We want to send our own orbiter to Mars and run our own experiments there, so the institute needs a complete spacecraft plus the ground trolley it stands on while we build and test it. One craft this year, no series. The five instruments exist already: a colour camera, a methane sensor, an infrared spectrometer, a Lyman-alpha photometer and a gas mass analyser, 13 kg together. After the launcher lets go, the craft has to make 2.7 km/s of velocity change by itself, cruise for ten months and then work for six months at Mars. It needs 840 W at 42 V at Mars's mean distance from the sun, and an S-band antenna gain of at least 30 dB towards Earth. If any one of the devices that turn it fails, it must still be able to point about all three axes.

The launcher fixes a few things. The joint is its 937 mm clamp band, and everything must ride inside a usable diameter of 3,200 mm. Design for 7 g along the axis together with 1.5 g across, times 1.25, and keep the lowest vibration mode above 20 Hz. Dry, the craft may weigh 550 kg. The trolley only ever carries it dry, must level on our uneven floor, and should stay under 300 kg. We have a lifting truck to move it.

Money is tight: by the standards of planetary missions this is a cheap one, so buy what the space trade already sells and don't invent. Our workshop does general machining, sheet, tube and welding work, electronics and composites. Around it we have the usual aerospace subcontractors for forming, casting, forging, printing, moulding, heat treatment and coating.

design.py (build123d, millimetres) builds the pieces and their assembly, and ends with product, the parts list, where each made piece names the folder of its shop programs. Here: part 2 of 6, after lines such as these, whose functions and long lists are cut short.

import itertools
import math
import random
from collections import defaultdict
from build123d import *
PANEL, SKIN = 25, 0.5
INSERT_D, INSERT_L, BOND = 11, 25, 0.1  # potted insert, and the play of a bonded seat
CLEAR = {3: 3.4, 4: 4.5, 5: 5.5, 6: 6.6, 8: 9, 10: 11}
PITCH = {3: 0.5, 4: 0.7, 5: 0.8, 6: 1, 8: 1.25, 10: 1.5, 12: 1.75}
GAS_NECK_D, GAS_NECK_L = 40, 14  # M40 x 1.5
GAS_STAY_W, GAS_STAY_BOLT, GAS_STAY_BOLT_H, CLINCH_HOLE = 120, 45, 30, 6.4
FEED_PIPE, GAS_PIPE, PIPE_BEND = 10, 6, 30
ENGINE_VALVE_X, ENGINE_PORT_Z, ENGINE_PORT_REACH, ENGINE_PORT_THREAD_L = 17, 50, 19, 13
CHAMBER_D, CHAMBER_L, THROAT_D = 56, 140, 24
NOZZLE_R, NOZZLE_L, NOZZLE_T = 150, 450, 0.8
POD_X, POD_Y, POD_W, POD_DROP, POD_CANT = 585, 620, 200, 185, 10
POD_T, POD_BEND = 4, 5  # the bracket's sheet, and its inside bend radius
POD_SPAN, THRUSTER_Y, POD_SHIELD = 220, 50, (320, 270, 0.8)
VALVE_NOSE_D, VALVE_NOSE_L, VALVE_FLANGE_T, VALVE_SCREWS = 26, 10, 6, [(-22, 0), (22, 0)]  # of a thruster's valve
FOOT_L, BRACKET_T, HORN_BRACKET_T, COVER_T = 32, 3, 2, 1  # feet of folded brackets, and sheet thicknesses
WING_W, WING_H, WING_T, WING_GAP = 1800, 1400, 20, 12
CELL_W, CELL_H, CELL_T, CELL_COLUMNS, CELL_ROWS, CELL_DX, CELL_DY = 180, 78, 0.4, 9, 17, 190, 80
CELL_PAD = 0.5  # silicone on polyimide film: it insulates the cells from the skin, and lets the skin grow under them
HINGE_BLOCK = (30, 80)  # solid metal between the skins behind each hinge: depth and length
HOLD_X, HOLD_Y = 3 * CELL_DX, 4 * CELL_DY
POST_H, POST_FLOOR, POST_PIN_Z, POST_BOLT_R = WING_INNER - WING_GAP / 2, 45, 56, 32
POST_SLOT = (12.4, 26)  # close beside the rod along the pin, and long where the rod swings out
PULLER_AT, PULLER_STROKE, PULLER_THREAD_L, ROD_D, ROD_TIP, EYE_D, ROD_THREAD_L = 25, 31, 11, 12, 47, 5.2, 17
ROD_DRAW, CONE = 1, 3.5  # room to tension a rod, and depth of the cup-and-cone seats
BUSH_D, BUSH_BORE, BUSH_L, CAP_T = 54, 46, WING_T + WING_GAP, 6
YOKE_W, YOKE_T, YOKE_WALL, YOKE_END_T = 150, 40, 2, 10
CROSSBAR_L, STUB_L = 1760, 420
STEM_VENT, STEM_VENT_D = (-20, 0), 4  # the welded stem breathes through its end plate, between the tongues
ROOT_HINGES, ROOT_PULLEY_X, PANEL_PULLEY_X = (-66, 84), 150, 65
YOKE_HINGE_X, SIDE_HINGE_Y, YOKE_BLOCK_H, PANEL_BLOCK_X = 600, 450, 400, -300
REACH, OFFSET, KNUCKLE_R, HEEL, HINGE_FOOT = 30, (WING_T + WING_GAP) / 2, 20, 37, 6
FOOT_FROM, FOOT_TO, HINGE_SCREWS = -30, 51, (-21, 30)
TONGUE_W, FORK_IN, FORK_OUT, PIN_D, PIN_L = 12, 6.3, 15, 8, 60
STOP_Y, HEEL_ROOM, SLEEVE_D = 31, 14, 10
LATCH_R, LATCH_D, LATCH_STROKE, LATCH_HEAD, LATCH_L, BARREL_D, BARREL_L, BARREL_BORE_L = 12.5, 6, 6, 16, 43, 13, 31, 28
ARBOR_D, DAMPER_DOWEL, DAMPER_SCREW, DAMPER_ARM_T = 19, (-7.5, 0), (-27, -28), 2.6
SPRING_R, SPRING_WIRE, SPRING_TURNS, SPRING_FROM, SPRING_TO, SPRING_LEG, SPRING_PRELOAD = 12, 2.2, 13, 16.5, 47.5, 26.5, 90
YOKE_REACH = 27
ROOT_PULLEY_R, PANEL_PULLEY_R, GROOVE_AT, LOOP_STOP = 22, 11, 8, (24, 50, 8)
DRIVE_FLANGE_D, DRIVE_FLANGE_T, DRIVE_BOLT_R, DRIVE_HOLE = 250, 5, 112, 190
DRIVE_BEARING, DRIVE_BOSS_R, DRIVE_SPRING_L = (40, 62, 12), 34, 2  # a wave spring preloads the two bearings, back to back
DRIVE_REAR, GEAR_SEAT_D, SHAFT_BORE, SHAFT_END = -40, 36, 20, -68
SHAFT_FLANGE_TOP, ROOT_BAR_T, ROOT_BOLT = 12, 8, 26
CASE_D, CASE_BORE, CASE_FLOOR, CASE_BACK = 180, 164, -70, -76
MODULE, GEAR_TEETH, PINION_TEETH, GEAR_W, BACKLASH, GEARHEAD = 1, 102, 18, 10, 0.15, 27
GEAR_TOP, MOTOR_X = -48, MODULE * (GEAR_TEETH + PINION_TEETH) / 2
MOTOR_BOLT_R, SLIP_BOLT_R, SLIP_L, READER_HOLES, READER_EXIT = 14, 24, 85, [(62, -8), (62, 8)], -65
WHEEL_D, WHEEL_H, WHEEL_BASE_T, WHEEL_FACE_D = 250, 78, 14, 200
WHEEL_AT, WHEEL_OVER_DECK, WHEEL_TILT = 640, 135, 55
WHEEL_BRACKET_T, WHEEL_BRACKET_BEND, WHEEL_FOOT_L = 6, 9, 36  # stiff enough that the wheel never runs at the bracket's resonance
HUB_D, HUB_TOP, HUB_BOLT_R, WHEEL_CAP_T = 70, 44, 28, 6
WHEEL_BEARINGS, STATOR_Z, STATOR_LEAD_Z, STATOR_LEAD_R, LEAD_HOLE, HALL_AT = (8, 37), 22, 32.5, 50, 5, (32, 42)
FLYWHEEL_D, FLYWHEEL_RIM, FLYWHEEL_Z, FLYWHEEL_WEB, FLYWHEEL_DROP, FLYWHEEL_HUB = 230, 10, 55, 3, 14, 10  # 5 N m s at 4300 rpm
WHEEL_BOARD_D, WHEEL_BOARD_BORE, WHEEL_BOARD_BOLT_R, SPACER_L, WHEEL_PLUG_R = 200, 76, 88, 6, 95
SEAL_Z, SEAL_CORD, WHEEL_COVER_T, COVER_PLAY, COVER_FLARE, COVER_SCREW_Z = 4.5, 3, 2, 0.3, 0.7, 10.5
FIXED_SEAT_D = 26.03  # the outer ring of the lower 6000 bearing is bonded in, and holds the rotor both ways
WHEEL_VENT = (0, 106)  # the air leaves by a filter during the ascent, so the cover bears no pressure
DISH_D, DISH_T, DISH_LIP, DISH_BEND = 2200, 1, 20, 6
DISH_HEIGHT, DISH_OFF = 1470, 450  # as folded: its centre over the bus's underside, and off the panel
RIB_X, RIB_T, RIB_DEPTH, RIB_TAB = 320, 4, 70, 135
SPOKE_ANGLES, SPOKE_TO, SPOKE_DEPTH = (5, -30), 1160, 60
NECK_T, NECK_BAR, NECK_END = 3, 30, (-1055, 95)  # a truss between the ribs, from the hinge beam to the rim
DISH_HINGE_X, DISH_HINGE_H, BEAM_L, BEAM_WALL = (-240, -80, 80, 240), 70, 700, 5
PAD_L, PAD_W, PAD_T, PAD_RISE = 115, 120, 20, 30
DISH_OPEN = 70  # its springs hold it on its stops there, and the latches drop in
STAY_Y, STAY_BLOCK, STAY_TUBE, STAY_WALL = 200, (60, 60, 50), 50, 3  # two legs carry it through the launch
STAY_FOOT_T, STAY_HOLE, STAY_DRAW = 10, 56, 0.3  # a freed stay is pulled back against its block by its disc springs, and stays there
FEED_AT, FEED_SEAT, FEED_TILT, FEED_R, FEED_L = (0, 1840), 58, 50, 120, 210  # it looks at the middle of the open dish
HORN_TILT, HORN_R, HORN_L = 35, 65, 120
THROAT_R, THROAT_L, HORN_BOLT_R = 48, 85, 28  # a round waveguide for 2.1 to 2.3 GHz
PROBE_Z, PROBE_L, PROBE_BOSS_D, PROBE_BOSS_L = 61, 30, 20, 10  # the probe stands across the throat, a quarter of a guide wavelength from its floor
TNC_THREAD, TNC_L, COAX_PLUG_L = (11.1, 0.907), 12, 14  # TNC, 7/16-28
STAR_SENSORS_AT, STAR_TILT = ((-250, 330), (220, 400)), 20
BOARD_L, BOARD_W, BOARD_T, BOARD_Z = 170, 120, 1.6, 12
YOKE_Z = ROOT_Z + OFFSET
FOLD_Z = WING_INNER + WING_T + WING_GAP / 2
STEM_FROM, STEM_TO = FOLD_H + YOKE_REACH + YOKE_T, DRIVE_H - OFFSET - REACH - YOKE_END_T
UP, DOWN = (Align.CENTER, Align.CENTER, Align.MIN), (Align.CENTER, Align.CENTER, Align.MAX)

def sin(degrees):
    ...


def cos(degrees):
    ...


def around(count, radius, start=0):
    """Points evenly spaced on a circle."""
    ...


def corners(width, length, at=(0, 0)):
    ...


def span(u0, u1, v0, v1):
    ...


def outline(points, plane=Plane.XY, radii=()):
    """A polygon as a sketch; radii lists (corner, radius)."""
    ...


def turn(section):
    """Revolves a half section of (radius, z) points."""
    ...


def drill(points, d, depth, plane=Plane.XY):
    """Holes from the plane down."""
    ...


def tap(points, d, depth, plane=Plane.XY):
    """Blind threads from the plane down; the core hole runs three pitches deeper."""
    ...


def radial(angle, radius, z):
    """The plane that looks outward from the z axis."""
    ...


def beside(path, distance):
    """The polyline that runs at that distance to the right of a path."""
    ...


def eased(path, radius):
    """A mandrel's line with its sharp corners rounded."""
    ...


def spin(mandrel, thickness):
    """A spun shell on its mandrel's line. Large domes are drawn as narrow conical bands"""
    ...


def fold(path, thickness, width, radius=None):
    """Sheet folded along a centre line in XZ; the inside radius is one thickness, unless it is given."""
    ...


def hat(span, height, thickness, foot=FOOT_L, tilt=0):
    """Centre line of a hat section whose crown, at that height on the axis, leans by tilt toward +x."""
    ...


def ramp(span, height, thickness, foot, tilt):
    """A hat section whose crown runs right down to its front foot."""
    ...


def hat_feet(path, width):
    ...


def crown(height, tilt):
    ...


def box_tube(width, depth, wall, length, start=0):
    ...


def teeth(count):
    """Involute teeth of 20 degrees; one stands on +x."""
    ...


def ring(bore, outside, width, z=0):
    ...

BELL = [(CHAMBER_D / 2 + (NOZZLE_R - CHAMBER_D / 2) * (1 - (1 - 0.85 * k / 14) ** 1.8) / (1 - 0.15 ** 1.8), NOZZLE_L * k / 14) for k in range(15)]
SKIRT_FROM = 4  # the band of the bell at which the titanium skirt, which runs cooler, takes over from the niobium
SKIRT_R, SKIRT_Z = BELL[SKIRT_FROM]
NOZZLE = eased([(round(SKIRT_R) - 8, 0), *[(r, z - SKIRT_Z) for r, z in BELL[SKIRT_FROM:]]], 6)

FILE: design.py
def make_chamber():
    with BuildPart() as part:
        lip, end = NOZZLE[0][0], -CHAMBER_L - SKIRT_Z
        inside = [(CHAMBER_D / 2 - 2, 0), (CHAMBER_D / 2 - 2, -70), (THROAT_D / 2, -105), (THROAT_D / 2, -112), *[(r - 8, -CHAMBER_L - z) for r, z in BELL[:SKIRT_FROM]], (lip, end)]
        turn([*inside, (lip + 5, end), (lip + 5, end + 3), *[(r + 2, z) for r, z in inside[-2::-1]]])
    return part.part


def make_nozzle():
    with BuildPart() as part:
        spin(NOZZLE, NOZZLE_T)
    return part.part


def make_engine_valve():
    with BuildPart() as part:
        turn([(0, -10), (5, -10), (5, 0), (14, 0), (14, 62), (10, 68), (0, 68)])
        with Locations(radial(0, 0, ENGINE_PORT_Z)):
            Cylinder(FEED_PIPE / 2, ENGINE_PORT_REACH, align=UP)
    return part.part


POD = hat(POD_SPAN, POD_DROP, POD_T, tilt=POD_CANT)
THRUSTERS = [(0, -THRUSTER_Y), (0, THRUSTER_Y)]
POD_SCREWS = [(x + u, y + v) for x, y in THRUSTERS for u, v in VALVE_SCREWS]


def make_pod_bracket():
    """Its legs are cut away to struts."""
    with BuildPart() as part:
        fold(POD, POD_T, POD_W, POD_BEND)
        drill(hat_feet(POD, POD_W), CLEAR[5], POD_T, Plane.XY.offset(POD_T))
        drill(THRUSTERS, VALVE_NOSE_D + 4, POD_T, crown(POD_DROP, POD_CANT))
        drill(POD_SCREWS, CLEAR[4], POD_T, crown(POD_DROP, POD_CANT))
        for window in ([(-53, 25), (53, 25), (0, 150)], [(-82, 35), (-82, 145), (-35, 145)], [(82, 35), (82, 145), (35, 145)]):
            extrude(outline(window, Plane.YZ, [(c, 5) for c in window]), POD_SPAN / 2 + 5, both=True, mode=Mode.SUBTRACT)
    return part.part


def make_pod_shield():
    width, length, thickness = POD_SHIELD
    with BuildPart() as part:
        with BuildSketch():
            RectangleRounded(width, length, 20)
        extrude(amount=thickness)
        drill(THRUSTERS, VALVE_NOSE_D + 4, thickness, Plane.XY.offset(thickness))
        drill(POD_SCREWS, CLEAR[4], thickness, Plane.XY.offset(thickness))
    return part.part


def make_thruster():
    """Its M12 spigot screws into its valve's nose, until its shoulder seats on the seal there; its inside is drawn as a plain bore and a cone"""
    with BuildPart() as part:
        turn([(3, -15), (5, -15), (6, -14), (6, -6), (4.8, -6), (4.8, -2.5), (6, -2.5), (6, 0), (12, 0), (12, 45), (29, 105), (27.5, 105), (9, 50), (3, 50)])
    return part.part


def make_thruster_valve():
    """z = 0 is the cool flange, by which it is screwed to the pod; the hot nose touches neither bracket nor shield."""
    with BuildPart() as part:
        with BuildSketch():
            SlotOverall(2 * VALVE_SCREWS[1][0] + 14, 34)
        extrude(amount=VALVE_FLANGE_T)
        turn([(0, -VALVE_NOSE_L), (VALVE_NOSE_D / 2, -VALVE_NOSE_L), (VALVE_NOSE_D / 2, 0), (16, 0), (16, VALVE_FLANGE_T), (17, VALVE_FLANGE_T + 1), (17, 70), (12, 76), (12, 86), (0, 86)])
        drill([(0, 0)], 12, 18, Plane.XY.offset(18 - VALVE_NOSE_L))
        drill(VALVE_SCREWS, 4, VALVE_FLANGE_T, Plane.XY.offset(VALVE_FLANGE_T))
    return part.part


# ---------------------------------------------------------------- wing drive

DRIVE_BOLTS, CASE_BOLTS = around(12, DRIVE_BOLT_R, 15), around(6, (CASE_D + CASE_BORE) / 4, 0)
MOTOR_BOLTS, SLIP_BOLTS = [(MOTOR_X + x, y) for x, y in around(4, MOTOR_BOLT_R, 45)], around(3, SLIP_BOLT_R, 60)
ROOT_BOLTS, READER_BOLTS = corners(2 * ROOT_BOLT, 2 * ROOT_BOLT), [(y, side * x) for x, y in READER_HOLES for side in (-1, 1)]
KEY_W, KEY_L, KEY_SEAT, KEY_AT, GEAR_HOLES = 6, 14, 3.5, GEAR_TOP - 0.5, around(6, 35, 30)


def make_drive_housing():
    seat, width, front = DRIVE_BEARING[1] / 2, DRIVE_BEARING[2], DRIVE_FLANGE_T
    spring = DRIVE_REAR + width + DRIVE_SPRING_L
    with BuildPart() as part:
        turn([(seat + 0.5, front), (DRIVE_FLANGE_D / 2, front), (DRIVE_FLANGE_D / 2, 0), (CASE_BORE / 2 - 0.03, 0), (CASE_BORE / 2 - 0.03, -1.5),
              (CASE_BORE / 2 - 0.5, -2), (DRIVE_BOSS_R, -2), (DRIVE_BOSS_R, DRIVE_REAR + 1), (seat + 0.5, DRIVE_REAR + 1), (seat, DRIVE_REAR + 1.5),
              (seat, spring), (seat - 3.5, spring), (seat - 3.5, front - width), (seat, front - width), (seat, front - 0.5)])
        face = Plane.XY.offset(front)
        drill(DRIVE_BOLTS, CLEAR[5], front, face)
        drill(CASE_BOLTS, CLEAR[4], front, face)
        drill(READER_BOLTS, CLEAR[3], front + 2, face)
    return part.part


def make_wing_shaft():
    journal, seat, bore = DRIVE_BEARING[0] / 2, GEAR_SEAT_D / 2 - 0.035, SHAFT_BORE / 2
    nut = GEAR_TOP - GEAR_W
    with BuildPart() as part:
        turn([(bore, SHAFT_FLANGE_TOP - 8), (bore + 8, SHAFT_FLANGE_TOP), (45, SHAFT_FLANGE_TOP), (45, DRIVE_FLANGE_T + 0.5), (22, DRIVE_FLANGE_T + 0.5), (22, DRIVE_FLANGE_T),
              (journal, DRIVE_FLANGE_T), (journal, DRIVE_REAR + 1), (journal - 0.5, DRIVE_REAR + 0.5), (seat, DRIVE_REAR + 0.5), (seat, nut + 2),
              (16.4, nut + 2), (16.4, nut - 1), (17.5, nut - 1), (17.5, SHAFT_END + 1), (16.5, SHAFT_END), (bore, SHAFT_END)])  # M35 x 1.5
        drill(ROOT_BOLTS, 5, SHAFT_FLANGE_TOP - DRIVE_FLANGE_T, Plane.XY.offset(SHAFT_FLANGE_TOP))
        with BuildSketch(radial(0, GEAR_SEAT_D / 2 - KEY_SEAT, KEY_AT)):
            SlotOverall(KEY_L, KEY_W, rotation=90)
        extrude(amount=KEY_SEAT + 1, mode=Mode.SUBTRACT)
    return part.part


SPACER_FROM, SPACER_TO = DRIVE_REAR + DRIVE_BEARING[2], DRIVE_FLANGE_T - DRIVE_BEARING[2]


def make_bearing_spacer():
    """The lock nut's force goes through it from inner ring to inner ring, and not through the balls."""
    return ring(DRIVE_BEARING[0] + 0.1, 46, SPACER_TO - SPACER_FROM)


def make_key():
    with BuildPart() as part:
        with BuildSketch():
            SlotOverall(KEY_L, KEY_W, rotation=90)
        extrude(amount=KEY_W)
    return part.part


KEYWAY = GEAR_SEAT_D / 2 + 2.8


def keyway(length, width=KEY_W, reach=KEYWAY):
    with Locations((reach / 2, 0)):
        Box(reach, width + 0.02, length, align=UP, mode=Mode.SUBTRACT)


def make_wing_gear():
    with BuildPart() as part:
        extrude(teeth(GEAR_TEETH), GEAR_W)
        drill([(0, 0)], GEAR_SEAT_D, GEAR_W, Plane.XY.offset(GEAR_W))
        drill(GEAR_HOLES, 16, GEAR_W, Plane.XY.offset(GEAR_W))
        keyway(GEAR_W)
    return part.part


PINION_HUB, PINION_KEYWAY = 9, (3, 5.4)  # DIN 6885 for a shaft of 8


def make_pinion():
    with BuildPart() as part:
        extrude(teeth(PINION_TEETH), GEAR_W + 1)
        Cylinder(7.5, PINION_HUB, align=DOWN)
        drill([(0, 0)], 8, GEAR_W + 1 + PINION_HUB, Plane.XY.offset(GEAR_W + 1))
        drill([(0, 0)], 3, 7.5, radial(90, 7.5, -PINION_HUB / 2))
        with Locations((0, 0, -PINION_HUB)):
            keyway(GEAR_W + 1 + PINION_HUB, *PINION_KEYWAY)
    return part.part


def make_gear_case():
    with BuildPart() as part:
        turn([(12, CASE_BACK), (CASE_D / 2 - 1, CASE_BACK), (CASE_D / 2, CASE_BACK + 1), (CASE_D / 2, 0), (CASE_BORE / 2, 0),
              (CASE_BORE / 2, CASE_FLOOR), (12, CASE_FLOOR)])
        tap(CASE_BOLTS, 4, 9)
        floor, thickness = Plane.XY.offset(CASE_FLOOR), CASE_FLOOR - CASE_BACK
        drill([(MOTOR_X, 0)], 22, thickness, floor)
        drill(MOTOR_BOLTS, CLEAR[3], thickness, floor)
        drill(SLIP_BOLTS, 3, thickness, floor)
        drill([(READER_EXIT, 0)], 10, thickness, floor)
    return part.part


def make_wing_motor():
    """NEMA 17 stepper behind a planetary gearhead; z = 0 is the gearhead's face."""
    with BuildPart() as part:
        turn([(4.1, 2), (10.98, 2), (10.98, 0), (18, 0), (18, -36), (0, -36), (0, -6), (4.1, -6)])
        with BuildSketch(Plane.XY.offset(-36)):
            RectangleRounded(42.3, 42.3, 5)
        extrude(amount=-48)
        drill(around(4, MOTOR_BOLT_R, 45), 3, 7)
    return part.part


def make_wing_motor_shaft():
    with BuildPart() as part:
        turn([(0, -5.9), (3.99, -5.9), (3.99, 28), (0, 28)])
        with Locations((3.7, 0, 12)):
            Box(3, 3, 14, align=UP)
    return part.part


def make_slip_ring():
    with BuildPart() as part:
        turn([(10.1, 3), (11.95, 3), (11.95, 0), (29, 0), (29, -3), (18, -3), (18, -SLIP_L), (0, -SLIP_L), (0, -10), (10.1, -10)])
        drill(SLIP_BOLTS, CLEAR[3], 3)
    return part.part


def make_slip_ring_rotor():
    return ring(12, SHAFT_BORE - BOND, 30, -9.9)


def make_encoder_ring():
    with BuildPart() as part:
        turn([(GEAR_SEAT_D / 2, 0), (34, 0), (34, 7.5), (22, 7.5), (22, 8), (GEAR_SEAT_D / 2, 8)])
        keyway(8)
    return part.part


def make_encoder_reader():
    with BuildPart() as part:
        extrude(outline([(34.6, 0), (70, 0), (70, -10), (50, -10), (50, -45), (34.6, -45)], Plane.XZ), 13, both=True)
        drill(READER_HOLES, 3, 7)
    return part.part


def slotted_nut(d, face, outside, height):
    """DIN 981."""
    with BuildPart() as part:
        turn([(d / 2, 0), (face / 2, 0), (outside / 2, -2), (outside / 2, -height), (d / 2, -height)])
        with PolarLocations(outside / 2, 4):
            Box(4, 5, height, align=DOWN, mode=Mode.SUBTRACT)
    return part.part


def make_lock_nut():
    return slotted_nut(35, 44, 52, 8)


def make_neck_nut():
    return slotted_nut(GAS_NECK_D, 50, 58, 9)


ROOT_SCREWS = [(x + z, 0) for x in ROOT_HINGES for z in HINGE_SCREWS] + [(-ROOT_PULLEY_X - z, 0) for z in HINGE_SCREWS]


def make_root_bar():
    """It carries the root hinges and the fixed pulley of the cable loop; the wing's harness leaves by the notch, and the stops are set through two holes."""
    low, high = -ROOT_PULLEY_X - FOOT_TO, ROOT_HINGES[1] + FOOT_TO
    shape = [(low, -12), (-40, -36), (-5, -36), (-5, 20), (5, 20), (5, -36), (40, -36), (high, -16), (high, 26), (40, 40), (-40, 40), (low, 22)]
    with BuildPart() as part:
        extrude(outline(shape, radii=[(c, 4) for c in shape]), ROOT_BAR_T)
        face = Plane.XY.offset(ROOT_BAR_T)
        drill(ROOT_BOLTS + [(x, STOP_Y - OFFSET) for x in ROOT_HINGES], CLEAR[5], ROOT_BAR_T, face)
        drill(ROOT_SCREWS, 5, ROOT_BAR_T, face)
    return part.part


# ---------------------------------------------------------------- hinges, yoke and hold-downs


def hinge_back(reach):
    return Plane((-reach, 0, 0), x_dir=(0, 1, 0), z_dir=(1, 0, 0))


def knuckle(reach, width, heel=False):
    """The side view of a hinge half: its foot, swept round the pin."""
    with BuildSketch() as sketch:
        Circle(KNUCKLE_R)
        with Locations((-reach, -width)):
            Rectangle(reach + KNUCKLE_R if heel else HINGE_FOOT, width - WING_GAP / 2, align=(Align.MIN, Align.MIN))
        make_hull()
    return sketch.sketch


def fork(reach, offset):
    width = max(HEEL, offset + WING_T / 2)
    with BuildPart() as part:
        extrude(knuckle(reach, width), FORK_OUT, both=True)
        extrude(outline(corners(HINGE_FOOT, width - WING_GAP / 2, (HINGE_FOOT / 2 - reach, -(width + WING_GAP / 2) / 2)), Plane.XY.offset(FOOT_FROM)), FOOT_TO - FOOT_FROM)
        for floor, start in ((-KNUCKLE_R - 0.5, -width - 10), (-reach, -HEEL_ROOM)):
            gap = [(start, -FORK_IN), (30, -FORK_IN), (30, FORK_IN), (start, FORK_IN)]
            extrude(outline(gap, hinge_back(-floor), [(c, 5) for c in gap]), 2 * REACH, mode=Mode.SUBTRACT)
        drill([(-offset, z) for z in HINGE_SCREWS], CLEAR[5], HINGE_FOOT, hinge_back(reach - HINGE_FOOT))
    return part.part


def clevis(reach, offset):
    """The pin's thread and the latch's, M10 x 1, are in the lower lug."""
    with BuildPart() as part:
        add(fork(reach, offset))
        drill([(0, 0)], PIN_D, FORK_OUT, Plane.XY.offset(FORK_OUT))
        drill([DAMPER_DOWEL], 2.6, 5, Plane.XY.offset(FORK_OUT))
        drill([(0, 0)], 6, FORK_OUT)
        drill([(0, LATCH_R)], 10, FORK_OUT)
        drill([(-SPRING_R, SPRING_FROM)], SPRING_WIRE + 0.2, HINGE_FOOT, hinge_back(reach - HINGE_FOOT))
        drill([(-STOP_Y, 0)], 5, reach, hinge_back(0))
    return part.part


def make_catch():
    """A pin puller in it holds a side panel's tongue until the yoke has opened."""
    with BuildPart() as part:
        add(fork(REACH, OFFSET))
        drill([(0, 0)], 10, FORK_OUT, Plane.XY.offset(FORK_OUT))
        drill([(0, 0)], EYE_D, FORK_OUT)
    return part.part


FOOT_END = Plane((*DAMPER_SCREW, -FOOT_TO), z_dir=(0, 0, -1))


LATCH_HOLE = (0, LATCH_R)


def make_tongue():
    """Its heel lands on the clevis's stop just as the latch drops into its hole."""
    with BuildPart() as part:
        extrude(knuckle(REACH, HEEL, heel=True), TONGUE_W / 2, both=True)
        extrude(outline(corners(HINGE_FOOT, HEEL - WING_GAP / 2, (HINGE_FOOT / 2 - REACH, -(HEEL + WING_GAP / 2) / 2)), Plane.XY.offset(-FOOT_TO)), FOOT_TO - FOOT_FROM)
        side = Plane.XY.offset(TONGUE_W / 2)
        drill([(0, 0)], 10, TONGUE_W, side)
        drill([LATCH_HOLE], LATCH_D + 0.2, TONGUE_W, side)
        tap([(0, 0)], 3, 7, FOOT_END)
        foot = hinge_back(REACH - HINGE_FOOT)
        drill([(-OFFSET, -z) for z in HINGE_SCREWS], CLEAR[5], HINGE_FOOT, foot)
        drill([(-SPRING_R, -SPRING_TO)], SPRING_WIRE + 0.2, HINGE_FOOT, foot)
    return part.part


def make_clevis():
    return clevis(REACH, OFFSET)


def make_yoke_clevis():
    return clevis(YOKE_REACH, FOLD_Z - YOKE_Z)


def torsion_spring(opening):
    """opening is that of the hinge. The coils are drawn as a plain ring"""
    wire = SPRING_WIRE / 2
    with BuildPart() as part:
        turn([(SPRING_R - wire, SPRING_FROM - wire), (SPRING_R + wire, SPRING_FROM - wire), (SPRING_R + wire, SPRING_TO + wire), (SPRING_R - wire, SPRING_TO + wire)])
        for angle, z, way in ((-90, SPRING_FROM, -1), (90 - opening, SPRING_TO, 1)):
            with Locations(Plane((SPRING_R * cos(angle), SPRING_R * sin(angle), z), z_dir=(-way * sin(angle), way * cos(angle), 0))):
                Cylinder(wire - 0.01, SPRING_LEG, align=UP)
    return part.part


def make_panel_spring():
    return torsion_spring(0)


def make_root_spring():
    return torsion_spring(90)


def make_reflector_spring():
    return torsion_spring(180)


def make_spring_arbor():
    return ring(PIN_D + 0.2, ARBOR_D, PIN_L - FORK_IN - FORK_OUT - 0.3)


def make_damper():
    """It takes the arbor's place in one hinge of each line; its dowel stands in the clevis."""
    with BuildPart() as part:
        add(ring(PIN_D + 0.2, ARBOR_D, FOOT_TO - FORK_OUT - 2.1, FORK_OUT))
        with Locations((*DAMPER_DOWEL, FORK_OUT)):
            Cylinder(1.25, 4, align=DOWN)
    return part.part


def make_damper_arm():
    """In the tongue's frame; it is screwed to the end of the tongue's foot."""
    with BuildPart() as part:
        with BuildSketch(Plane.XY.offset(-FOOT_TO)):
            Circle(ARBOR_D / 2)
            with Locations(DAMPER_SCREW):
                Circle(2.8)
            make_hull()
        extrude(amount=-DAMPER_ARM_T)
        add(ring(PIN_D + 0.2, ARBOR_D, 2, -FOOT_TO))
        drill([(0, 0)], PIN_D + 0.2, 2 * FOOT_TO)
        drill([DAMPER_SCREW], CLEAR[3], 2 * FOOT_TO)
    return part.part


def make_shoulder_screw():
    with BuildPart() as part:
        turn([(0, -11), (3, -11), (3, 0), (PIN_D / 2 - 0.02, 0), (PIN_D / 2 - 0.02, PIN_L), (6.5, PIN_L), (6.5, PIN_L + 5.5), (0, PIN_L + 5.5)])
        hexagon_socket(4, PIN_L + 5.5, 3.3)
    return part.part


BARREL_SEAT, LATCH_GAP = FORK_OUT - FORK_IN, FORK_IN - TONGUE_W / 2


def make_latch_barrel():
    """z = 0 is its nose, flush with the inside of the lug; a tommy bar in the cross hole tightens it."""
    with BuildPart() as part:
        turn([(LATCH_D / 2, 0), (4.4, 0), (5, 0.6), (5, BARREL_SEAT - 2), (4.3, BARREL_SEAT - 2), (4.3, BARREL_SEAT), (BARREL_D / 2, BARREL_SEAT), (BARREL_D / 2, BARREL_L),
              (2.1, BARREL_L), (2.1, BARREL_BORE_L), (LATCH_D / 2, BARREL_BORE_L)])
        drill([(0, 0)], 3, BARREL_D / 2, radial(0, BARREL_D / 2, BARREL_BORE_L - 4))
    return part.part


def make_latch_pin():
    """Hardened. It rides on the tongue until its hole comes round; the self-locking nut on its M4 stem ends its stroke, and pulls it back."""
    head = LATCH_D / 2 - 0.04
    with BuildPart() as part:
        turn([(0, 0), (head - 0.3, 0), (head, 0.3), (head, LATCH_HEAD), (2, LATCH_HEAD), (2, LATCH_L - 0.3), (1.7, LATCH_L), (0, LATCH_L)])
    return part.part


LATCH_SPRING_L = BARREL_BORE_L + LATCH_GAP - LATCH_HEAD


def make_latch_spring():
    """The coils are drawn as a plain ring"""
    return ring(4.5, 5.5, LATCH_SPRING_L)


def make_open_latch_spring():
    """The same spring, behind a pin that has dropped."""
    return ring(4.5, 5.5, LATCH_SPRING_L + LATCH_STROKE)


def make_separation_switch():
    """z = 0 is its plunger, pressed in flush with the launcher ring's foot."""
    return make_stop_switch()


def make_stop_switch():
    with BuildPart() as part:
        turn([(0, 0), (2, 0), (2.5, -0.5), (2.5, -10), (0, -10)])
    return part.part


PULLEY_FACE = Plane((0, 0, -4 - GROOVE_AT), x_dir=(1, 0, 0), z_dir=(0, 0, -1))


def pulley(radius):
    """Its knurled spigot is pressed into a tongue; the nipples of the loop's two wires sit in the holes across its groove."""
    with BuildPart() as part:
        turn([(0, TONGUE_W), (4.5, TONGUE_W), (5.015, TONGUE_W - 1), (5.015, 0), (radius + 2, 0), (radius + 2, 2 - GROOVE_AT), (radius - 1, 2 - GROOVE_AT),
              (radius - 1, -2 - GROOVE_AT), (radius + 2, -2 - GROOVE_AT), (radius + 2, -4 - GROOVE_AT), (0, -4 - GROOVE_AT)])
        drill(around(2, radius - 1), 3, 8, PULLEY_FACE)
    return part.part


def make_root_pulley():
    return pulley(ROOT_PULLEY_R)


def make_panel_pulley():
    return pulley(PANEL_PULLEY_R)


def make_yoke_stem():
    with BuildPart() as part:
        box_tube(YOKE_W, YOKE_T, YOKE_WALL, STEM_TO - STEM_FROM)
    return part.part


ROOT_LOOP_X, PANEL_LOOP_X = (x + TONGUE_W / 2 + GROOVE_AT for x in (ROOT_PULLEY_X, PANEL_PULLEY_X))
YOKE_END_SCREWS = [(-x - z, 0) for x in ROOT_HINGES for z in HINGE_SCREWS]
ROOT_ADJUSTERS = [(ROOT_LOOP_X, side * ROOT_PULLEY_R - OFFSET) for side in (-1, 1)]
PANEL_ADJUSTERS = [(0, side * PANEL_PULLEY_R) for side in (-1, 1)]


def make_yoke_end():
    """It carries the root's tongues, and in its lobe the adjusters of the cable loop."""
    (x, y), end, half = ROOT_ADJUSTERS[0], -ROOT_HINGES[1] - FOOT_TO - 3, YOKE_T / 2 + 2
    shape = [(end, -half), (x - 30, -half), (x - 12, y - 9), (x + 12, y - 9), (x + 12, half), (end, half)]
    with BuildPart() as part:
        extrude(outline(shape, radii=[(c, 4) for c in shape]), YOKE_END_T)
        drill(YOKE_END_SCREWS, 5, YOKE_END_T, Plane.XY.offset(YOKE_END_T))
        drill(ROOT_ADJUSTERS, 6, YOKE_END_T, Plane.XY.offset(YOKE_END_T))
        drill([STEM_VENT], STEM_VENT_D, YOKE_END_T, Plane.XY.offset(YOKE_END_T))
    return part.part


def make_loop_stop():
    """Welded under the crossbar, in line with the panel's pulley."""
    width, length, thickness = LOOP_STOP
    with BuildPart() as part:
        extrude(outline(corners(width, length, (0, YOKE_REACH - length / 2))), thickness)
        drill(PANEL_ADJUSTERS, 6, thickness, Plane.XY.offset(thickness))
    return part.part


ADJUSTER_HEAD, ADJUSTER_L = 7, 12


def make_cable_adjuster():
    with BuildPart() as part:
        extrude(outline(around(6, 4 / cos(30))), ADJUSTER_HEAD)
        Cylinder(3, ADJUSTER_L, align=DOWN)
        drill([(0, 0)], 3.2, ADJUSTER_HEAD - 2, Plane.XY.offset(ADJUSTER_HEAD))
        drill([(0, 0)], 2, ADJUSTER_HEAD + ADJUSTER_L, Plane.XY.offset(ADJUSTER_HEAD))
    return part.part


def beam_holes(length, hinges):
    return [(0, length / 2 + x + screw) for x in hinges for screw in HINGE_SCREWS]


CROSSBAR_HOLES = beam_holes(CROSSBAR_L, (-YOKE_HINGE_X, YOKE_HINGE_X))


def make_yoke_crossbar():
    """Threaded sleeves go in through the large holes, so that the hinges' screws clamp solid metal."""
    with BuildPart() as part:
        box_tube(YOKE_T, YOKE_T, YOKE_WALL, CROSSBAR_L)
        drill(CROSSBAR_HOLES, CLEAR[5], YOKE_WALL, radial(0, YOKE_T / 2, 0))
        drill(CROSSBAR_HOLES, SLEEVE_D + BOND, YOKE_WALL, radial(180, YOKE_T / 2, 0))
    return part.part


def make_yoke_stub():
    with BuildPart() as part:
        box_tube(YOKE_T, YOKE_T, YOKE_WALL, STUB_L)
    return part.part


POST_BOLTS, CUP_R = around(4, POST_BOLT_R, 45), BUSH_BORE / 2 + CONE


POST_WELL = POST_H - CONE - 1

def post_slot():
    return outline(corners(*POST_SLOT), radii=[(c, 5.5) for c in corners(*POST_SLOT)])


def make_hold_down_post():
    """The pin lies in a reamed hole on each side of the slot, in double shear."""
    with BuildPart() as part:
        turn([(0, 0), (40, 0), (40, 4), (PULLER_AT, 4), (PULLER_AT, POST_H - 18), (BUSH_D / 2, POST_H - 4), (BUSH_D / 2, POST_H), (CUP_R, POST_H),
              (CUP_R - CONE - 1, POST_WELL), (0, POST_WELL)])
        extrude(Pos(0, 0, POST_FLOOR) * post_slot(), POST_H, mode=Mode.SUBTRACT)
        drill(POST_BOLTS, CLEAR[5], 4, Plane.XY.offset(4))
        side = radial(0, PULLER_AT, POST_PIN_Z)
        drill([(0, 0)], 10, PULLER_THREAD_L, side)
        drill([(0, 0)], 10 - PITCH[10], PULLER_THREAD_L + 2, side)
        drill([(0, 0)], 5.1, 2 * PULLER_AT, side)
    return part.part


def make_pin_puller():
    with BuildPart() as part:
        turn([(2.53, -8.5), (5, -8.5), (5, 0), (10, 0), (10, 55), (6, 58), (6, 66), (0, 66), (0, PULLER_STROKE + 10), (2.53, PULLER_STROKE + 10)])
        with Locations((0, 10, 50), (0, -10, 50)):  # flats for a spanner of 17
            Box(20, 3, 12, mode=Mode.SUBTRACT)
    return part.part


def make_puller_pin():
    with BuildPart() as part:
        turn([(0, -38), (2, -38), (2.5, -37), (2.5, 10), (0, 10)])
    return part.part


def panel_bush(end):
    with BuildPart() as part:
        flange = BUSH_L - WING_GAP / 2
        turn([(BUSH_BORE / 2, 0.5 - CONE), (BUSH_BORE / 2 + 0.5, 0.5 - CONE), (BUSH_D / 2, BUSH_D / 2 - CUP_R), (BUSH_D / 2, flange), (BUSH_D / 2 + 5, flange), (BUSH_D / 2 + 5, flange + 2),
              (BUSH_D / 2, flange + 2), (BUSH_D / 2, BUSH_L), *end])
    return part.part


def make_hold_down_bush():
    return panel_bush([(CUP_R, BUSH_L), (BUSH_BORE / 2, BUSH_L - CONE)])


def make_hold_down_cap():
    return panel_bush([(CLEAR[8] / 2, BUSH_L), (CLEAR[8] / 2, BUSH_L - CAP_T), (BUSH_BORE / 2, BUSH_L - CAP_T)])


def tie_rod(length):
    with BuildPart() as part:
        Cylinder(ROD_D / 2, length, align=UP)
        drill([(0, 0)], EYE_D, ROD_D, radial(0, ROD_D / 2, POST_PIN_Z - ROD_TIP))
        tap([(0, 0)], 8, ROD_THREAD_L, Plane.XY.offset(length))
    return part.part


ROD_L, EYE_PLAY = POST_H + 3 * BUSH_L - CAP_T - ROD_DRAW - ROD_TIP, 0.09


def make_hold_down_rod():
    return tie_rod(ROD_L)


HINGE_BLOCK_FACE = radial(0, HINGE_BLOCK[0] / 2, 0)
HINGE_BLOCK_SCREWS = [(0, z - sum(HINGE_SCREWS) / 2) for z in HINGE_SCREWS]


def make_hinge_block():
    """It is bonded to both skins, and hands them a hinge's moment."""
    with BuildPart() as part:
        Box(HINGE_BLOCK[0], WING_T - 2 * SKIN, HINGE_BLOCK[1])
        tap(HINGE_BLOCK_SCREWS, 5, 16, HINGE_BLOCK_FACE)
    return part.part


def cell_string(gaps):
    """Modules of cells in series lie in parallel on two bus strips; all of it lies on its soft pad."""
    with BuildPart() as part:
        with BuildSketch():
            with Locations(*[(0, y) for k in range(CELL_ROWS) if abs(y := (k - CELL_ROWS // 2) * CELL_DY) not in gaps]):
                Rectangle(CELL_W, CELL_H)
            with GridLocations(CELL_W / 2, 1, 2, 1):
                Rectangle(3, (CELL_ROWS - 1) * CELL_DY)
        extrude(amount=CELL_PAD + CELL_T)
    return part.part


def make_cell_string():
    return cell_string(())


def make_short_cell_string():
    return cell_string((HOLD_Y,))


# ---------------------------------------------------------------- reaction wheels

WHEEL_BOLTS, WHEEL_CAP_BOLTS = around(3, HUB_BOLT_R, 60), around(3, HUB_BOLT_R, 0)
WHEEL_BOARD_BOLTS, COVER_SCREW_ANGLES = around(3, WHEEL_BOARD_BOLT_R, 90), range(30, 360, 60)
WHEEL_PLUG, SEAL_GROOVE = (0, -WHEEL_PLUG_R), (WHEEL_D / 2 - 0.8 * SEAL_CORD, SEAL_Z - 0.65 * SEAL_CORD, SEAL_Z + 0.65 * SEAL_CORD)
WHEEL_BRACKET = ramp(190, WHEEL_OVER_DECK, WHEEL_BRACKET_T, WHEEL_FOOT_L, WHEEL_TILT)
WHEEL_BRACKET_W, BALANCE_HOLES = 120, around(6, (FLYWHEEL_D - FLYWHEEL_RIM) / 2)
BASE_POCKETS, BASE_POCKET_DEPTH, FLYWHEEL_WINDOWS = (45, 112, 22, 9, 30), 11, (30, FLYWHEEL_D / 2 - FLYWHEEL_RIM - 3, 14, 7, 0)


def sectors(inner, outer, spoke, corner, start):
    """Six windows between spokes."""
    with BuildSketch() as sketch:
        Circle(outer)
        Circle(inner, mode=Mode.SUBTRACT)
        for k in range(3):
            Rectangle(3 * outer, spoke, rotation=start + 60 * k, mode=Mode.SUBTRACT)
        fillet([v for v in sketch.vertices() if any(abs(abs(v.X * sin(start + 60 * k) - v.Y * cos(start + 60 * k)) - spoke / 2) < 0.01 for k in range(3))], corner)
    return sketch.sketch


def make_wheel_base():
    rim, low, (floor, below, above) = WHEEL_D / 2 - COVER_PLAY, WHEEL_BEARINGS[0], SEAL_GROOVE
    with BuildPart() as part:
        turn([(0, 0), (rim, 0), (rim, below), (floor, below), (floor, above), (rim, above), (rim, WHEEL_BASE_T - 0.5),
              (rim - 0.5, WHEEL_BASE_T), (HUB_D / 2, WHEEL_BASE_T), (HUB_D / 2, HUB_TOP), (20.5, HUB_TOP), (20.025, HUB_TOP - 0.5), (20.025, STATOR_Z),
              (19, STATOR_Z), (19, low + 8), (13.5, low + 8), (FIXED_SEAT_D / 2, low + 7.5), (FIXED_SEAT_D / 2, low), (11.5, low), (11.5, 4), (0, 4)])
        extrude(sectors(*BASE_POCKETS), BASE_POCKET_DEPTH, mode=Mode.SUBTRACT)
        tap(WHEEL_BOLTS, 5, 11, Plane.XY.rotated((180, 0, 0)))
        tap(WHEEL_CAP_BOLTS, 3, 7, Plane.XY.offset(HUB_TOP))
        tap(WHEEL_BOARD_BOLTS, 3, 6, Plane.XY.offset(WHEEL_BASE_T))
        drill([WHEEL_PLUG], 10, WHEEL_BASE_T, Plane.XY.offset(WHEEL_BASE_T))
        drill([WHEEL_VENT], 8, WHEEL_BASE_T, Plane.XY.offset(WHEEL_BASE_T))
        drill([(0, 0)], LEAD_HOLE, 18, radial(90, HUB_D / 2, STATOR_LEAD_Z))
        for angle in COVER_SCREW_ANGLES:
            tap([(0, 0)], 3, 7, radial(angle, rim, COVER_SCREW_Z))
    return part.part


def make_bearing_cap():
    low, top = WHEEL_BEARINGS[1] - 1, HUB_TOP + WHEEL_CAP_T
    with BuildPart() as part:
        turn([(13.5, low), (19.5, low), (20, low + 0.5), (20, HUB_TOP), (HUB_D / 2, HUB_TOP), (HUB_D / 2, top), (10.5, top), (10.5, low + 10), (13, low + 10), (13, low + 0.5)])
        drill(WHEEL_CAP_BOLTS, CLEAR[3], WHEEL_CAP_T, Plane.XY.offset(top))
    return part.part


def make_wheel_shaft():
    (low, high), hub = WHEEL_BEARINGS, FLYWHEEL_Z + FLYWHEEL_HUB
    with BuildPart() as part:
        turn([(0, low), (4.6, low), (5, low + 0.4), (5, low + 8), (6.5, low + 8), (6.5, STATOR_Z - 3), (9.5, STATOR_Z - 3), (9.5, STATOR_Z), (8.485, STATOR_Z),
              (8.485, STATOR_Z + 8), (6.5, STATOR_Z + 10), (6.5, high), (5, high), (5, FLYWHEEL_Z - 1), (4.48, FLYWHEEL_Z - 0.5), (4.48, hub - 2.5),
              (3.1, hub - 2.5), (3.1, hub), (4, hub), (4, hub + 7), (3.2, hub + 7.8), (0, hub + 7.8)])  # M8
    return part.part


def make_flywheel():
    rim = FLYWHEEL_D / 2
    with BuildPart() as part:
        turn([(4.5, 0), (rim - FLYWHEEL_RIM, 0), (rim - FLYWHEEL_RIM, -FLYWHEEL_DROP), (rim, -FLYWHEEL_DROP), (rim, FLYWHEEL_WEB), (11, FLYWHEEL_WEB),
              (11, FLYWHEEL_HUB), (4.5, FLYWHEEL_HUB)])
        extrude(sectors(*FLYWHEEL_WINDOWS), FLYWHEEL_WEB, mode=Mode.SUBTRACT)
        drill(BALANCE_HOLES, CLEAR[5], FLYWHEEL_WEB + FLYWHEEL_DROP, Plane.XY.offset(FLYWHEEL_WEB))
    return part.part


def make_flywheel_spacer():
    return ring(10.1, 14, FLYWHEEL_Z - WHEEL_BEARINGS[1] - 8)


WHEEL_COVER = eased([(0, 0), (WHEEL_FACE_D / 2 + 4, 0), (WHEEL_D / 2 - 6, 7), (WHEEL_D / 2, 16), (WHEEL_D / 2, WHEEL_H - 2), (WHEEL_D / 2 + COVER_FLARE, WHEEL_H)], 8)


def make_wheel_cover():
    """Its flared lip leads over the seal, which its screw holes never reach."""
    with BuildPart() as part:
        spin(WHEEL_COVER, WHEEL_COVER_T)
        for angle in COVER_SCREW_ANGLES:
            drill([(0, 0)], CLEAR[3], WHEEL_COVER_T + 1, radial(-angle, WHEEL_D / 2 + WHEEL_COVER_T, WHEEL_H - COVER_SCREW_Z))
    return part.part


def make_wheel_face():
    with BuildPart() as part:
        with BuildSketch():
            Circle(WHEEL_FACE_D / 2)
            Circle(9, mode=Mode.SUBTRACT)
            with PolarLocations(60, 6):
                SlotOverall(38, 18, rotation=90, mode=Mode.SUBTRACT)
        extrude(amount=1)
    return part.part


def make_wheel_stator():
    with BuildPart() as part:
        turn([(12.75, -3.6), (18.5, -3.6), (18.5, 0), (20, 0), (20, 8), (18.5, 8), (18.5, 13.5), (12.75, 13.5)])
    return part.part


def make_wheel_board():
    with BuildPart() as part:
        add(ring(WHEEL_BOARD_BORE, WHEEL_BOARD_D, BOARD_T))
        drill(WHEEL_BOARD_BOLTS, 3.2, BOARD_T, Plane.XY.offset(BOARD_T))
    return part.part


def make_wheel_plug():
    with BuildPart() as part:
        turn([(0, 12), (5, 12), (5, 0), (10, 0), (10, -5), (8, -5), (8, -22), (0, -22)])
    return part.part


def make_wheel_vent():
    """Its sintered filter is not drawn"""
    with BuildPart() as part:
        extrude(outline(around(6, 5.5 / cos(30))), -5)
        Cylinder(4, 8, align=UP)
        drill([(0, 0)], 5, 13, Plane.XY.offset(8))
    return part.part


def make_wheel_seal():
    """It keeps dust out. It is stretched into its groove, and the cover squeezes it by a fifth."""
    with BuildPart() as part:
        Torus(WHEEL_D / 2 - 0.4 * SEAL_CORD, SEAL_CORD / 2)
    return part.part


def make_wheel_bracket():
    with BuildPart() as part:
        fold(WHEEL_BRACKET, WHEEL_BRACKET_T, WHEEL_BRACKET_W, WHEEL_BRACKET_BEND)
        drill(hat_feet(WHEEL_BRACKET, WHEEL_BRACKET_W), CLEAR[5], WHEEL_BRACKET_T, Plane.XY.offset(WHEEL_BRACKET_T))
        drill(WHEEL_BOLTS, CLEAR[5], WHEEL_BRACKET_T, crown(WHEEL_OVER_DECK, WHEEL_TILT))
        window = corners(80, 110, (0, 95))
        extrude(outline(window, Plane.YZ.offset(WHEEL_BRACKET[1][0]), [(c, 10) for c in window]), WHEEL_BRACKET_T, both=True, mode=Mode.SUBTRACT)
    return part.part


# ---------------------------------------------------------------- reflector and antennas

# The dish's origin is the middle of its face, and +y points away from the hinge. The paraboloid's axis and vertex lie beside the dish, beyond its -y rim.
# With the hinge latched, that axis runs along the roll axis, so that the beam clears the bus, and the focus is the middle of the feed's mouth.
HINGE_AT = Vector(0, DISH_HINGE_H - DISH_HEIGHT, DISH_OFF - PAD_T - REACH)
BORESIGHT, OFF_PANEL = Vector(0, cos(DISH_OPEN), sin(DISH_OPEN)), Vector(0, sin(DISH_OPEN), -cos(DISH_OPEN))
MOUTH_H, MOUTH_OFF = FEED_AT[1] - (COVER_T + FEED_L) * sin(FEED_TILT), FEED_SEAT + (COVER_T + FEED_L) * cos(FEED_TILT)
DISH_FOCUS = HINGE_AT + BORESIGHT * (MOUTH_H - DISH_HINGE_H) + OFF_PANEL * (MOUTH_OFF - PAD_T - REACH)
FOCAL_LENGTH = (DISH_FOCUS.length + DISH_FOCUS.dot(BORESIGHT)) / 2
DISH_VERTEX = DISH_FOCUS - BORESIGHT * FOCAL_LENGTH
BEAM_TURN, BEAM_REACH = DISH_OPEN - 90, REACH + YOKE_T / 2
BEAM_AT = (HINGE_AT.Y + BEAM_REACH * cos(BEAM_TURN) + OFFSET * sin(BEAM_TURN), HINGE_AT.Z + BEAM_REACH * sin(BEAM_TURN) - OFFSET * cos(BEAM_TURN))
RIB_IN, RIB_OUT = RIB_X - RIB_T / 2, RIB_X + RIB_T / 2
STAY_X, STAY_L = RIB_IN - STAY_BLOCK[0] / 2, DISH_OFF - ROD_TIP - EYE_PLAY - STAY_DRAW
STAYS = [(-STAY_X, STAY_Y), (STAY_X, STAY_Y)]


def on_line(points, r):
    """Height of a polyline at r."""
    a, b = next(((a, b) for a, b in zip(points, points[1:]) if r <= b[0]), points[-2:])
    return a[1] + (b[1] - a[1]) * (r - a[0]) / (b[0] - a[0])


def on_dish(x, y):
    """Height of the dish's face, where the square of the distance from the paraboloid's axis is 4 f times the rise from its vertex."""
    point = Vector(x, y, 0) - DISH_VERTEX
    out, rise = point.dot(OFF_PANEL), point.dot(BORESIGHT)
    a, b, c = OFF_PANEL.Z ** 2, 2 * FOCAL_LENGTH * BORESIGHT.Z - out * OFF_PANEL.Z, x * x + out * out - 4 * FOCAL_LENGTH * rise
    return c / (b + math.sqrt(b * b - a * c))


def behind_dish(x, y):
    """Height of what is bonded to the dish's back."""
    return on_dish(x, y) - DISH_T - 0.05


STAY_FACE = Plane.XY.offset(on_dish(STAY_X, STAY_Y) + 4)
BOWL_TOP = on_dish(DISH_D / 2, 0) + 2 * DISH_LIP  # a level clear over the whole lip


def bowl(wall):
    """The room inside the dish and its lip, grown by wall."""
    vertex, radius = DISH_VERTEX - Vector(0, 0, wall), 1.5 * DISH_D
    rim = (radius, radius * radius / 4 / FOCAL_LENGTH)
    with BuildPart() as part:
        with BuildSketch(Plane(vertex, x_dir=-OFF_PANEL, z_dir=BORESIGHT.cross(OFF_PANEL))):
            with BuildLine():
                Bezier((0, 0), (radius / 2, 0), rim)  # a parabola
                Polyline(rim, (0, rim[1]), (0, 0))
            make_face()
        revolve(axis=Axis(vertex, BORESIGHT))
        with Locations((0, 0, BOWL_TOP)):
            Cylinder(DISH_D / 2 + wall, BOWL_TOP + DISH_LIP, align=DOWN, mode=Mode.INTERSECT)
        fillet(part.faces().filter_by(GeomType.REVOLUTION).edges(), DISH_BEND + wall)
    return part.part


def make_dish():
    """Its lip is trimmed to an arc that follows the rim."""
    r, past = DISH_D / 2, DISH_D / 2 + DISH_BEND
    near, middle, far = (-past, on_dish(0, -r) + DISH_LIP), (0, on_dish(r, 0) + DISH_LIP), (past, on_dish(0, r) + DISH_LIP)
    with BuildPart() as part:
        add(bowl(DISH_T))
        with BuildSketch(Plane.YZ):
            with BuildLine():
                ThreePointArc(near, middle, far)
                Polyline(far, (past, 2 * BOWL_TOP), (-past, 2 * BOWL_TOP), near)
            make_face()
        extrude(amount=past, both=True, mode=Mode.SUBTRACT)
        add(bowl(0), mode=Mode.SUBTRACT)
        drill(STAYS, STAY_HOLE, 10, STAY_FACE)
    return part.part


def make_dish_rib():
    """It encloses the hinge beam, runs under the dish and on past the rim."""
    back = lambda y: behind_dish(RIB_IN, y)
    end = math.sqrt((DISH_D / 2) ** 2 - RIB_IN ** 2) + 2
    edge = [(y, back(y)) for y in (end * k / 40 for k in range(-40, 41))]
    rim = edge[-1][1]
    under = [(y, back(y) - RIB_DEPTH) for y in (end * k / 5 for k in range(5, -6, -1))]
    square = lambda size: [(BEAM_AT[0] + y, BEAM_AT[1] + z) for y, z in around(4, size / 2 / cos(45), 225 + BEAM_TURN)]
    eye = square(YOKE_T + 24)
    shape = [eye[0], eye[3], eye[2], *edge, (end + RIB_TAB, rim + 25), (end + RIB_TAB, rim - RIB_DEPTH), *under]
    with BuildPart() as part:
        extrude(outline(shape, radii=[(eye[0], 10), (eye[3], 10)]), RIB_T)
        extrude(outline(square(YOKE_T + 0.4)), RIB_T, mode=Mode.SUBTRACT)
        drill([(y, back(y) - RIB_DEPTH / 2) for y in range(-960, 961, 80) if abs(y - STAY_Y) > STAY_BLOCK[1]], 36, RIB_T, Plane.XY.offset(RIB_T))
    return part.part


def spoke(angle):
    """It runs from a rib out past the rim."""
    root = (RIB_OUT + RIB_T / 2 * abs(sin(angle))) / cos(angle)
    edge = [(r, behind_dish(r * cos(angle), r * sin(angle))) for r in (root + (DISH_D / 2 - root) * k / 30 for k in range(31))]
    (r0, z0), (r1, z1) = edge[0], edge[-1]
    with BuildPart() as part:
        extrude(outline([*edge, (SPOKE_TO, z1), (SPOKE_TO, z1 - 25), ((r0 + r1) / 2, on_line(edge, (r0 + r1) / 2) - 55), (r0, z0 - SPOKE_DEPTH)]), RIB_T)
    return part.part


def make_dish_spoke():
    return spoke(SPOKE_ANGLES[0])


def make_lower_dish_spoke():
    return spoke(SPOKE_ANGLES[1])


CROSS_RIBS_Y = [RIB_OUT * math.tan(math.radians(angle)) for angle in SPOKE_ANGLES]


def cross_rib(y):
    """It joins the roots of two spokes."""
    edge = [(x, behind_dish(x, y - math.copysign(RIB_T / 2, y))) for x in (RIB_IN * k / 12 for k in range(-12, 13))]
    with BuildPart() as part:
        extrude(outline([*edge, *[(x, z - SPOKE_DEPTH) for x, z in edge[::-12]]]), RIB_T)
    return part.part


def make_cross_rib():
    return cross_rib(CROSS_RIBS_Y[0])


def make_lower_cross_rib():
    return cross_rib(CROSS_RIBS_Y[1])


NECK_FROM, NECK_TO = 32, math.dist(BEAM_AT, NECK_END)


def make_neck_truss():
    """Its diagonals take the reflector's sideways load to the hinge beam."""
    x, low, high = RIB_IN - NECK_BAR / 2, NECK_FROM + NECK_BAR / 2, NECK_TO - NECK_BAR / 2
    with BuildPart() as part:
        with BuildSketch():
            add(outline(span(-RIB_IN, RIB_IN, NECK_FROM, NECK_TO)))
            for window in ([(-x, low), (x, low), (0, high)], [(-x, low), (0, high), (-x, high)], [(x, low), (x, high), (0, high)]):
                inner = beside([window[-1], *window, window[0]], -NECK_BAR / 2)[1:-1]
                add(outline(inner, radii=[(c, 10) for c in inner]), mode=Mode.SUBTRACT)
        extrude(amount=NECK_T)
    return part.part


BEAM_HOLES = beam_holes(BEAM_L, DISH_HINGE_X)


def make_dish_beam():
    with BuildPart() as part:
        box_tube(YOKE_T, YOKE_T, BEAM_WALL, BEAM_L)
        drill(BEAM_HOLES, 5, BEAM_WALL, radial(0, YOKE_T / 2, 0))
    return part.part


def make_stay_block():
    with BuildPart() as part:
        Box(*STAY_BLOCK, align=DOWN)
        drill([(0, 0)], CLEAR[8], STAY_BLOCK[2])
    return part.part


STAY_BRIDGE_L = 2 * STAY_X - STAY_BLOCK[0]


def make_stay_bridge():
    """It joins the two legs into a portal frame."""
    with BuildPart() as part:
        box_tube(STAY_BLOCK[2], STAY_BLOCK[1], STAY_WALL, STAY_BRIDGE_L)
    return part.part


def make_stay_tube():
    return ring(STAY_TUBE - 2 * STAY_WALL, STAY_TUBE, DISH_OFF - POST_H - STAY_FOOT_T)


def make_stay_foot():
    """Its cone seats in the cup of a hold-down post, and it guides the stay."""
    bore, spigot = ROD_D / 2 + 0.5, STAY_TUBE / 2 - STAY_WALL - 0.2
    with BuildPart() as part:
        turn([(bore, 0.5 - CONE), (BUSH_BORE / 2 + 0.5, 0.5 - CONE), (BUSH_D / 2, BUSH_D / 2 - CUP_R), (BUSH_D / 2, STAY_FOOT_T), (spigot, STAY_FOOT_T),
              (spigot, 2 * STAY_FOOT_T - 1), (spigot - 1, 2 * STAY_FOOT_T), (bore, 2 * STAY_FOOT_T)])
    return part.part


def make_dish_stay():
    """It is faced to suit its welded leg."""
    return tie_rod(STAY_L)


PAD_AT = (PAD_RISE, (FOOT_FROM + FOOT_TO) / 2)  # its middle, from the line of the hinge's screws
PAD_FACE = Plane((PAD_AT[0], PAD_T / 2, -PAD_AT[1]), x_dir=(-1, 0, 0), z_dir=(0, 1, 0))
PAD_SCREWS, PAD_BOLTS, PAD_LEAD = [(0, z) for z in HINGE_SCREWS], corners(PAD_W - 16, PAD_L - 16, PAD_AT), (OFFSET - STOP_Y, 0)


def make_hinge_pad():
    """It spreads a hinge's moment over four inserts."""
    with BuildPart() as part:
        Box(PAD_W, PAD_T, PAD_L)
        tap(PAD_SCREWS, 5, 10, PAD_FACE)
        drill([*PAD_BOLTS, PAD_LEAD], CLEAR[5], PAD_T, PAD_FACE)
    return part.part


FEED_HORN, MEDIUM_HORN = (eased([(0, 0), (THROAT_R, 0), (THROAT_R, THROAT_L), mouth], 5) for mouth in ((FEED_R, FEED_L), (HORN_R, HORN_L)))
HORN_BOLTS, PROBE_PORT, PROBE_BOSS_FROM = around(4, HORN_BOLT_R, 45), radial(180, THROAT_R + COVER_T, PROBE_Z), -COVER_T - 1.5
HORN_SEAT, STAR_SEAT = 52, 95
FEED_BRACKET, HORN_BRACKET = hat(90, FEED_SEAT, HORN_BRACKET_T, tilt=FEED_TILT), hat(90, HORN_SEAT, HORN_BRACKET_T, tilt=HORN_TILT)
STAR_BRACKET, STAR_BRACKET_W, STAR_BOLTS = hat(150, STAR_SEAT, BRACKET_T, tilt=STAR_TILT), 230, corners(80, 80)
HORN_BRACKET_W = 100


def horn_bracket(path, seat, tilt):
    with BuildPart() as part:
        fold(path, HORN_BRACKET_T, HORN_BRACKET_W)
        drill(hat_feet(path, HORN_BRACKET_W), CLEAR[5], HORN_BRACKET_T, Plane.XY.offset(HORN_BRACKET_T))
        drill(HORN_BOLTS, CLINCH_HOLE, HORN_BRACKET_T, crown(seat, tilt))
    return part.part


def make_feed_bracket():
    return horn_bracket(FEED_BRACKET, FEED_SEAT, FEED_TILT)


def make_horn_bracket():
    return horn_bracket(HORN_BRACKET, HORN_SEAT, HORN_TILT)


def spun_horn(mandrel):
    with BuildPart() as part:
        spin(mandrel, COVER_T)
        drill(HORN_BOLTS, CLEAR[5], COVER_T)
        drill([(0, 0)], PROBE_BOSS_D + BOND, 5, PROBE_PORT)
    return part.part


def make_feed_horn():
    return spun_horn(FEED_HORN)


def make_feed_cover():
    with BuildPart() as part:
        Cylinder(FEED_R + 8, 2, align=UP)
    return part.part


def make_medium_gain_horn():
    return spun_horn(MEDIUM_HORN)


def make_probe_boss():
    """M12 x 1; it is welded into the wall of a horn's throat."""
    return ring(12, PROBE_BOSS_D, PROBE_BOSS_L)


PROBE_JACK = 4 + TNC_L


def make_horn_probe():
    """z = 0 is its shoulder. Its pin lies across the guide, and so launches the TE11 wave."""
    with BuildPart() as part:
        turn([(0, -PROBE_BOSS_L - PROBE_L), (2, -PROBE_BOSS_L - PROBE_L), (2, -PROBE_BOSS_L), (6, -PROBE_BOSS_L), (6, 0), (0, 0)])
        extrude(outline(around(6, 8 / cos(30))), PROBE_JACK - TNC_L)
        Cylinder(TNC_THREAD[0] / 2, PROBE_JACK, align=UP)
    return part.part
